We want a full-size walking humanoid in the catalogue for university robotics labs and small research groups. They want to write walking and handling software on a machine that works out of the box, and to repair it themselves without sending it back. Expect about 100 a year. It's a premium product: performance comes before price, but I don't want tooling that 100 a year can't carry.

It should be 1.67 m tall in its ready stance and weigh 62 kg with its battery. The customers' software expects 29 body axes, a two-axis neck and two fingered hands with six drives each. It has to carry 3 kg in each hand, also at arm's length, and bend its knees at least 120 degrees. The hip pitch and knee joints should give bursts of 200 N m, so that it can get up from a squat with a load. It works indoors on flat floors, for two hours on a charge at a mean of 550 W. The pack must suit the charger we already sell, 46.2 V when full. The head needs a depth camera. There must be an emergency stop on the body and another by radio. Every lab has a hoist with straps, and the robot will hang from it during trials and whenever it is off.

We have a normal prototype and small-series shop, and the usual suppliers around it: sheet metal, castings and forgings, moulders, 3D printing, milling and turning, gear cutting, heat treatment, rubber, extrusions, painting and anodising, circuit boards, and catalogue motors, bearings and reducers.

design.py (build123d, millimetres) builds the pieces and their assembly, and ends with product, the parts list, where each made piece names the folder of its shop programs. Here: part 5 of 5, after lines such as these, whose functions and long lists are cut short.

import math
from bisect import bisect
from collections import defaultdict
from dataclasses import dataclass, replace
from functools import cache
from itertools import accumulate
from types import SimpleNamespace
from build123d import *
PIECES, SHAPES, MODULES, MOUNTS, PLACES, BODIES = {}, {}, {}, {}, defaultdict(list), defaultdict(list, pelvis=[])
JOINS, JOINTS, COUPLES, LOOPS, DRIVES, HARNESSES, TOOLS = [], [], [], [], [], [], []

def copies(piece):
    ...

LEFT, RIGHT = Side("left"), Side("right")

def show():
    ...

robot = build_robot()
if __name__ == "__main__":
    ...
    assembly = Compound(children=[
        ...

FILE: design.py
        *copies("Gear case 14"),  # Gear case 14
        *copies("Gear case 17"),  # Gear case 17
        *copies("Gear case 20"),  # Gear case 20
        *copies("Gear case 25"),  # Gear case 25
        *copies("Gear case ankle"),  # Gear case ankle
        *copies("Gear case hip yaw"),  # Gear case hip yaw
        *copies("Gear case twist"),  # Gear case twist
        *copies("Hand board"),  # Hand board
        *copies("Hand bracket"),  # Hand bracket
        *copies("Head bracket"),  # Head bracket
        *copies("Heel shaft"),  # Heel shaft
        *copies("Hip bracket"),  # Hip bracket
        *copies("Hip ring"),  # Hip ring
        *copies("Hub board"),  # Hub board
        *copies("Knee crank"),  # Knee crank
        *copies("Knee link"),  # Knee link
        *copies("Knee pin"),  # Knee pin
        *copies("Left elbow fork"),  # Left elbow fork
        *copies("Left elbow link"),  # Left elbow link
        *copies("Left hip block"),  # Left hip block
        *copies("Left hip hood"),  # Left hip hood
        *copies("Left inner thigh cover"),  # Left inner thigh cover
        *copies("Left outer thigh cover"),  # Left outer thigh cover
        *copies("Left shank"),  # Left shank
        *copies("Left shoulder yoke"),  # Left shoulder yoke
        *copies("Left thigh"),  # Left thigh
        *copies("Lever pin"),  # Lever pin
        *copies("Long push rod"),  # Long push rod
        *copies("Motor housing 11"),  # Motor housing 11
        *copies("Motor housing 130"),  # Motor housing 130
        *copies("Motor housing 14"),  # Motor housing 14
        *copies("Motor housing 17"),  # Motor housing 17
        *copies("Motor housing 20"),  # Motor housing 20
        *copies("Motor housing 25"),  # Motor housing 25
        *copies("Motor housing ankle"),  # Motor housing ankle
        *copies("Neck"),  # Neck
        *copies("Neck deck"),  # Neck deck
        *copies("Output flange 11"),  # Output flange 11
        *copies("Output flange 130"),  # Output flange 130
        *copies("Output flange 20"),  # Output flange 20
        *copies("Output flange 25"),  # Output flange 25
        *copies("Output flange ankle"),  # Output flange ankle
        *copies("Pelvis back"),  # Pelvis back
        *copies("Pelvis front"),  # Pelvis front
        *copies("Planet gear"),  # Planet gear
        *copies("Planet pin"),  # Planet pin
        *copies("Power board"),  # Power board
        *copies("Rear head shell"),  # Rear head shell
        *copies("Right elbow fork"),  # Right elbow fork
        *copies("Right elbow link"),  # Right elbow link
        *copies("Right hip block"),  # Right hip block
        *copies("Right hip hood"),  # Right hip hood
        *copies("Right inner thigh cover"),  # Right inner thigh cover
        *copies("Right outer thigh cover"),  # Right outer thigh cover
        *copies("Right shank"),  # Right shank
        *copies("Right shoulder yoke"),  # Right shoulder yoke
        *copies("Right thigh"),  # Right thigh
        *copies("Ring gear"),  # Ring gear
        *copies("Rotor shaft 11"),  # Rotor shaft 11
        *copies("Rotor shaft 130"),  # Rotor shaft 130
        *copies("Rotor shaft 14"),  # Rotor shaft 14
        *copies("Rotor shaft 17"),  # Rotor shaft 17
        *copies("Rotor shaft 20"),  # Rotor shaft 20
        *copies("Rotor shaft 25"),  # Rotor shaft 25
        *copies("Rotor shaft ankle"),  # Rotor shaft ankle
        *copies("Shoe"),  # Shoe
        *copies("Short push rod"),  # Short push rod
        *copies("Shoulder block"),  # Shoulder block
        *copies("Shoulder bracket"),  # Shoulder bracket
        *copies("Shoulder disc"),  # Shoulder disc
        *copies("Shoulder guard"),  # Shoulder guard
        *copies("Sole"),  # Sole
        *copies("Sun gear"),  # Sun gear
        *copies("Tail cover"),  # Tail cover
        *copies("Torso base"),  # Torso base
        *copies("Upper arm"),  # Upper arm
        *copies("Waist cap"),  # Waist cap
        *copies("Waist link"),  # Waist link
        *copies("Waist trunnion"),  # Waist trunnion
        *copies("Waist yoke"),  # Waist yoke
        *copies("Wrist crank"),  # Wrist crank
        *copies("Wrist link"),  # Wrist link
        *copies("Wrist ring"),  # Wrist ring
        *copies("Battery"),  # Battery
        *copies("Bearing 6800 inner ring"),  # Bearing 6800 inner ring
        *copies("Bearing 6800 outer ring"),  # Bearing 6800 outer ring
        *copies("Bearing 6801 inner ring"),  # Bearing 6801 inner ring
        *copies("Bearing 6801 outer ring"),  # Bearing 6801 outer ring
        *copies("Bearing 6803 inner ring"),  # Bearing 6803 inner ring

        *copies("Bearing 6803 outer ring"),  # Bearing 6803 outer ring
        *copies("Bearing 6804 inner ring"),  # Bearing 6804 inner ring
        *copies("Bearing 6804 outer ring"),  # Bearing 6804 outer ring
        *copies("Bearing 6902 inner ring"),  # Bearing 6902 inner ring
        *copies("Bearing 6902 outer ring"),  # Bearing 6902 outer ring
        *copies("Board spacer"),  # Board spacer
        *copies("Bush 14"),  # Bush 14
        *copies("Bush 15"),  # Bush 15
        *copies("Bush 25"),  # Bush 25
        *copies("Bush 6"),  # Bush 6
        *copies("Button screw M2.5x6"),  # Button screw M2.5x6
        *copies("Button screw M3x10"),  # Button screw M3x10
        *copies("Button screw M3x20"),  # Button screw M3x20
        *copies("Button screw M3x6"),  # Button screw M3x6
        *copies("Button screw M4x10"),  # Button screw M4x10
        *copies("Button screw M5x10"),  # Button screw M5x10
        *copies("Button screw M5x12"),  # Button screw M5x12
        *copies("Button screw M6x10"),  # Button screw M6x10
        *copies("Button screw M6x25"),  # Button screw M6x25
        *copies("Cap screw M2.5x10"),  # Cap screw M2.5x10
        *copies("Cap screw M2.5x16"),  # Cap screw M2.5x16
        *copies("Cap screw M2.5x25"),  # Cap screw M2.5x25
        *copies("Cap screw M2.5x8"),  # Cap screw M2.5x8
        *copies("Cap screw M2x12"),  # Cap screw M2x12
        *copies("Cap screw M2x25"),  # Cap screw M2x25
        *copies("Cap screw M2x6"),  # Cap screw M2x6
        *copies("Cap screw M2x8"),  # Cap screw M2x8
        *copies("Cap screw M3x10"),  # Cap screw M3x10
        *copies("Cap screw M3x12"),  # Cap screw M3x12
        *copies("Cap screw M3x14"),  # Cap screw M3x14
        *copies("Cap screw M3x16"),  # Cap screw M3x16
        *copies("Cap screw M3x18"),  # Cap screw M3x18
        *copies("Cap screw M3x30"),  # Cap screw M3x30
        *copies("Cap screw M3x40"),  # Cap screw M3x40
        *copies("Cap screw M3x45"),  # Cap screw M3x45
        *copies("Cap screw M3x50"),  # Cap screw M3x50
        *copies("Cap screw M3x6"),  # Cap screw M3x6
        *copies("Cap screw M3x8"),  # Cap screw M3x8
        *copies("Cap screw M4x10"),  # Cap screw M4x10
        *copies("Cap screw M4x16"),  # Cap screw M4x16
        *copies("Cap screw M4x20"),  # Cap screw M4x20
        *copies("Cap screw M4x22"),  # Cap screw M4x22
        *copies("Cap screw M4x35"),  # Cap screw M4x35
        *copies("Cap screw M4x50"),  # Cap screw M4x50
        *copies("Cap screw M4x8"),  # Cap screw M4x8
        *copies("Cap screw M5x12"),  # Cap screw M5x12
        *copies("Cap screw M5x16"),  # Cap screw M5x16
        *copies("Cap screw M5x18"),  # Cap screw M5x18
        *copies("Cap screw M5x25"),  # Cap screw M5x25
        *copies("Circular spline 11"),  # Circular spline 11
        *copies("Circular spline 14"),  # Circular spline 14
        *copies("Circular spline 17"),  # Circular spline 17
        *copies("Circular spline 20"),  # Circular spline 20
        *copies("Circular spline 20 slow"),  # Circular spline 20 slow
        *copies("Circular spline 25"),  # Circular spline 25
        *copies("Code wheel 10"),  # Code wheel 10
        *copies("Code wheel 12"),  # Code wheel 12
        *copies("Code wheel 17"),  # Code wheel 17
        *copies("Code wheel 20"),  # Code wheel 20
        *copies("Countersunk screw M4x8"),  # Countersunk screw M4x8
        *copies("Depth camera"),  # Depth camera
        *copies("Dowel 2.5"),  # Dowel 2.5
        *copies("Dowel 3"),  # Dowel 3
        *copies("Dowel 4"),  # Dowel 4
        *copies("Dowel 5"),  # Dowel 5
        *copies("Encoder magnet 10"),  # Encoder magnet 10
        *copies("Encoder magnet 12"),  # Encoder magnet 12
        *copies("Encoder magnet 6"),  # Encoder magnet 6
        *copies("Encoder magnet 8"),  # Encoder magnet 8
        *copies("Eye shim"),  # Eye shim
        *copies("Fan"),  # Fan
        *copies("Fingertip"),  # Fingertip
        *copies("Flanged bush"),  # Flanged bush
        *copies("Flexspline 11"),  # Flexspline 11
        *copies("Flexspline 14"),  # Flexspline 14
        *copies("Flexspline 17"),  # Flexspline 17
        *copies("Flexspline 20"),  # Flexspline 20
        *copies("Flexspline 20 slow"),  # Flexspline 20 slow
        *copies("Flexspline 25"),  # Flexspline 25
        *copies("Friction shim 11"),  # Friction shim 11
        *copies("Friction shim 14"),  # Friction shim 14
        *copies("Friction shim 17"),  # Friction shim 17
        *copies("Friction shim 20"),  # Friction shim 20
        *copies("Friction shim 25"),  # Friction shim 25
        *copies("Friction shim ankle"),  # Friction shim ankle
        *copies("Large thrust washer"),  # Large thrust washer
        *copies("Large washer M5"),  # Large washer M5
        *copies("Large washer M6"),  # Large washer M6
        *copies("Left palm"),  # Left palm
        *copies("Lifting eye"),  # Lifting eye
        *copies("Lip seal 10"),  # Lip seal 10
        *copies("Lip seal 12"),  # Lip seal 12
        *copies("Lip seal 6"),  # Lip seal 6
        *copies("Lip seal 8"),  # Lip seal 8
        *copies("Lock nut"),  # Lock nut
        *copies("Motion computer"),  # Motion computer
        *copies("Motor rotor 11"),  # Motor rotor 11
        *copies("Motor rotor 130"),  # Motor rotor 130
        *copies("Motor rotor 14"),  # Motor rotor 14
        *copies("Motor rotor 17"),  # Motor rotor 17
        *copies("Motor rotor 20"),  # Motor rotor 20
        *copies("Motor rotor 25"),  # Motor rotor 25
        *copies("Motor rotor ankle"),  # Motor rotor ankle
        *copies("Motor stator 11"),  # Motor stator 11
        *copies("Motor stator 130"),  # Motor stator 130
        *copies("Motor stator 14"),  # Motor stator 14
        *copies("Motor stator 17"),  # Motor stator 17
        *copies("Motor stator 20"),  # Motor stator 20
        *copies("Motor stator 25"),  # Motor stator 25
        *copies("Motor stator ankle"),  # Motor stator ankle
        *copies("Needle bearing 12"),  # Needle bearing 12
        *copies("Panel nut"),  # Panel nut
        *copies("Phalanx 25"),  # Phalanx 25
        *copies("Phalanx 27"),  # Phalanx 27
        *copies("Phalanx 42"),  # Phalanx 42
        *copies("Planetary input ankle"),  # Planetary input ankle
        *copies("Planetary output ankle"),  # Planetary output ankle
        *copies("Planetary ring ankle"),  # Planetary ring ankle
        *copies("Right palm"),  # Right palm
        *copies("Rod end"),  # Rod end
        *copies("Rod end ball"),  # Rod end ball
        *copies("Roller bearing 11 inner ring"),  # Roller bearing 11 inner ring
        *copies("Roller bearing 11 outer ring"),  # Roller bearing 11 outer ring
        *copies("Roller bearing 130 inner ring"),  # Roller bearing 130 inner ring
        *copies("Roller bearing 130 outer ring"),  # Roller bearing 130 outer ring
        *copies("Roller bearing 14 inner ring"),  # Roller bearing 14 inner ring
        *copies("Roller bearing 14 outer ring"),  # Roller bearing 14 outer ring
        *copies("Roller bearing 17 inner ring"),  # Roller bearing 17 inner ring
        *copies("Roller bearing 17 outer ring"),  # Roller bearing 17 outer ring
        *copies("Roller bearing 20 inner ring"),  # Roller bearing 20 inner ring
        *copies("Roller bearing 20 outer ring"),  # Roller bearing 20 outer ring
        *copies("Roller bearing 25 inner ring"),  # Roller bearing 25 inner ring
        *copies("Roller bearing 25 outer ring"),  # Roller bearing 25 outer ring
        *copies("Roller bearing ankle inner ring"),  # Roller bearing ankle inner ring
        *copies("Roller bearing ankle outer ring"),  # Roller bearing ankle outer ring
        *copies("Roller bearing hip yaw inner ring"),  # Roller bearing hip yaw inner ring
        *copies("Roller bearing hip yaw outer ring"),  # Roller bearing hip yaw outer ring
        *copies("Roller bearing twist inner ring"),  # Roller bearing twist inner ring
        *copies("Roller bearing twist outer ring"),  # Roller bearing twist outer ring
        *copies("Shoulder screw"),  # Shoulder screw
        *copies("Snap ring 19"),  # Snap ring 19
        *copies("Snap ring 21"),  # Snap ring 21
        *copies("Snap ring 26"),  # Snap ring 26
        *copies("Snap ring 32"),  # Snap ring 32
        *copies("Status light"),  # Status light
        *copies("Stop button"),  # Stop button
        *copies("Thermal pad 112"),  # Thermal pad 112
        *copies("Thermal pad 66"),  # Thermal pad 66
        *copies("Thrust washer"),  # Thrust washer
        *copies("Thumb base"),  # Thumb base
        *copies("Tie mount"),  # Tie mount
        *copies("Wave generator 11"),  # Wave generator 11
        *copies("Wave generator 14"),  # Wave generator 14
        *copies("Wave generator 17"),  # Wave generator 17
        *copies("Wave generator 20"),  # Wave generator 20
        *copies("Wave generator 20 slow"),  # Wave generator 20 slow
        *copies("Wave generator 25"),  # Wave generator 25
        *copies("Wave washer 19"),  # Wave washer 19
        *copies("Wave washer 21"),  # Wave washer 21
        *copies("Wave washer 26"),  # Wave washer 26
        *copies("Wave washer 32"),  # Wave washer 32
    ])
    product = {
        "name": "Full-size humanoid robot",
        "yearly": 100,
        "pieces": PIECES,
        "bodies": BODIES,
        "joins": JOINS,
        "joints": JOINTS,
        "loops": LOOPS,
        "couples": COUPLES,
        "drives": DRIVES,
        "tools": TOOLS,
        "balances": True,
        "harnesses": HARNESSES,
        "order": robot.steps,
        "show": show(),
        "spec": {"size": [None, None, 1670], "grams": 62000, "volts": 46.2, "watts": 550, "run_hours": 2},
    }
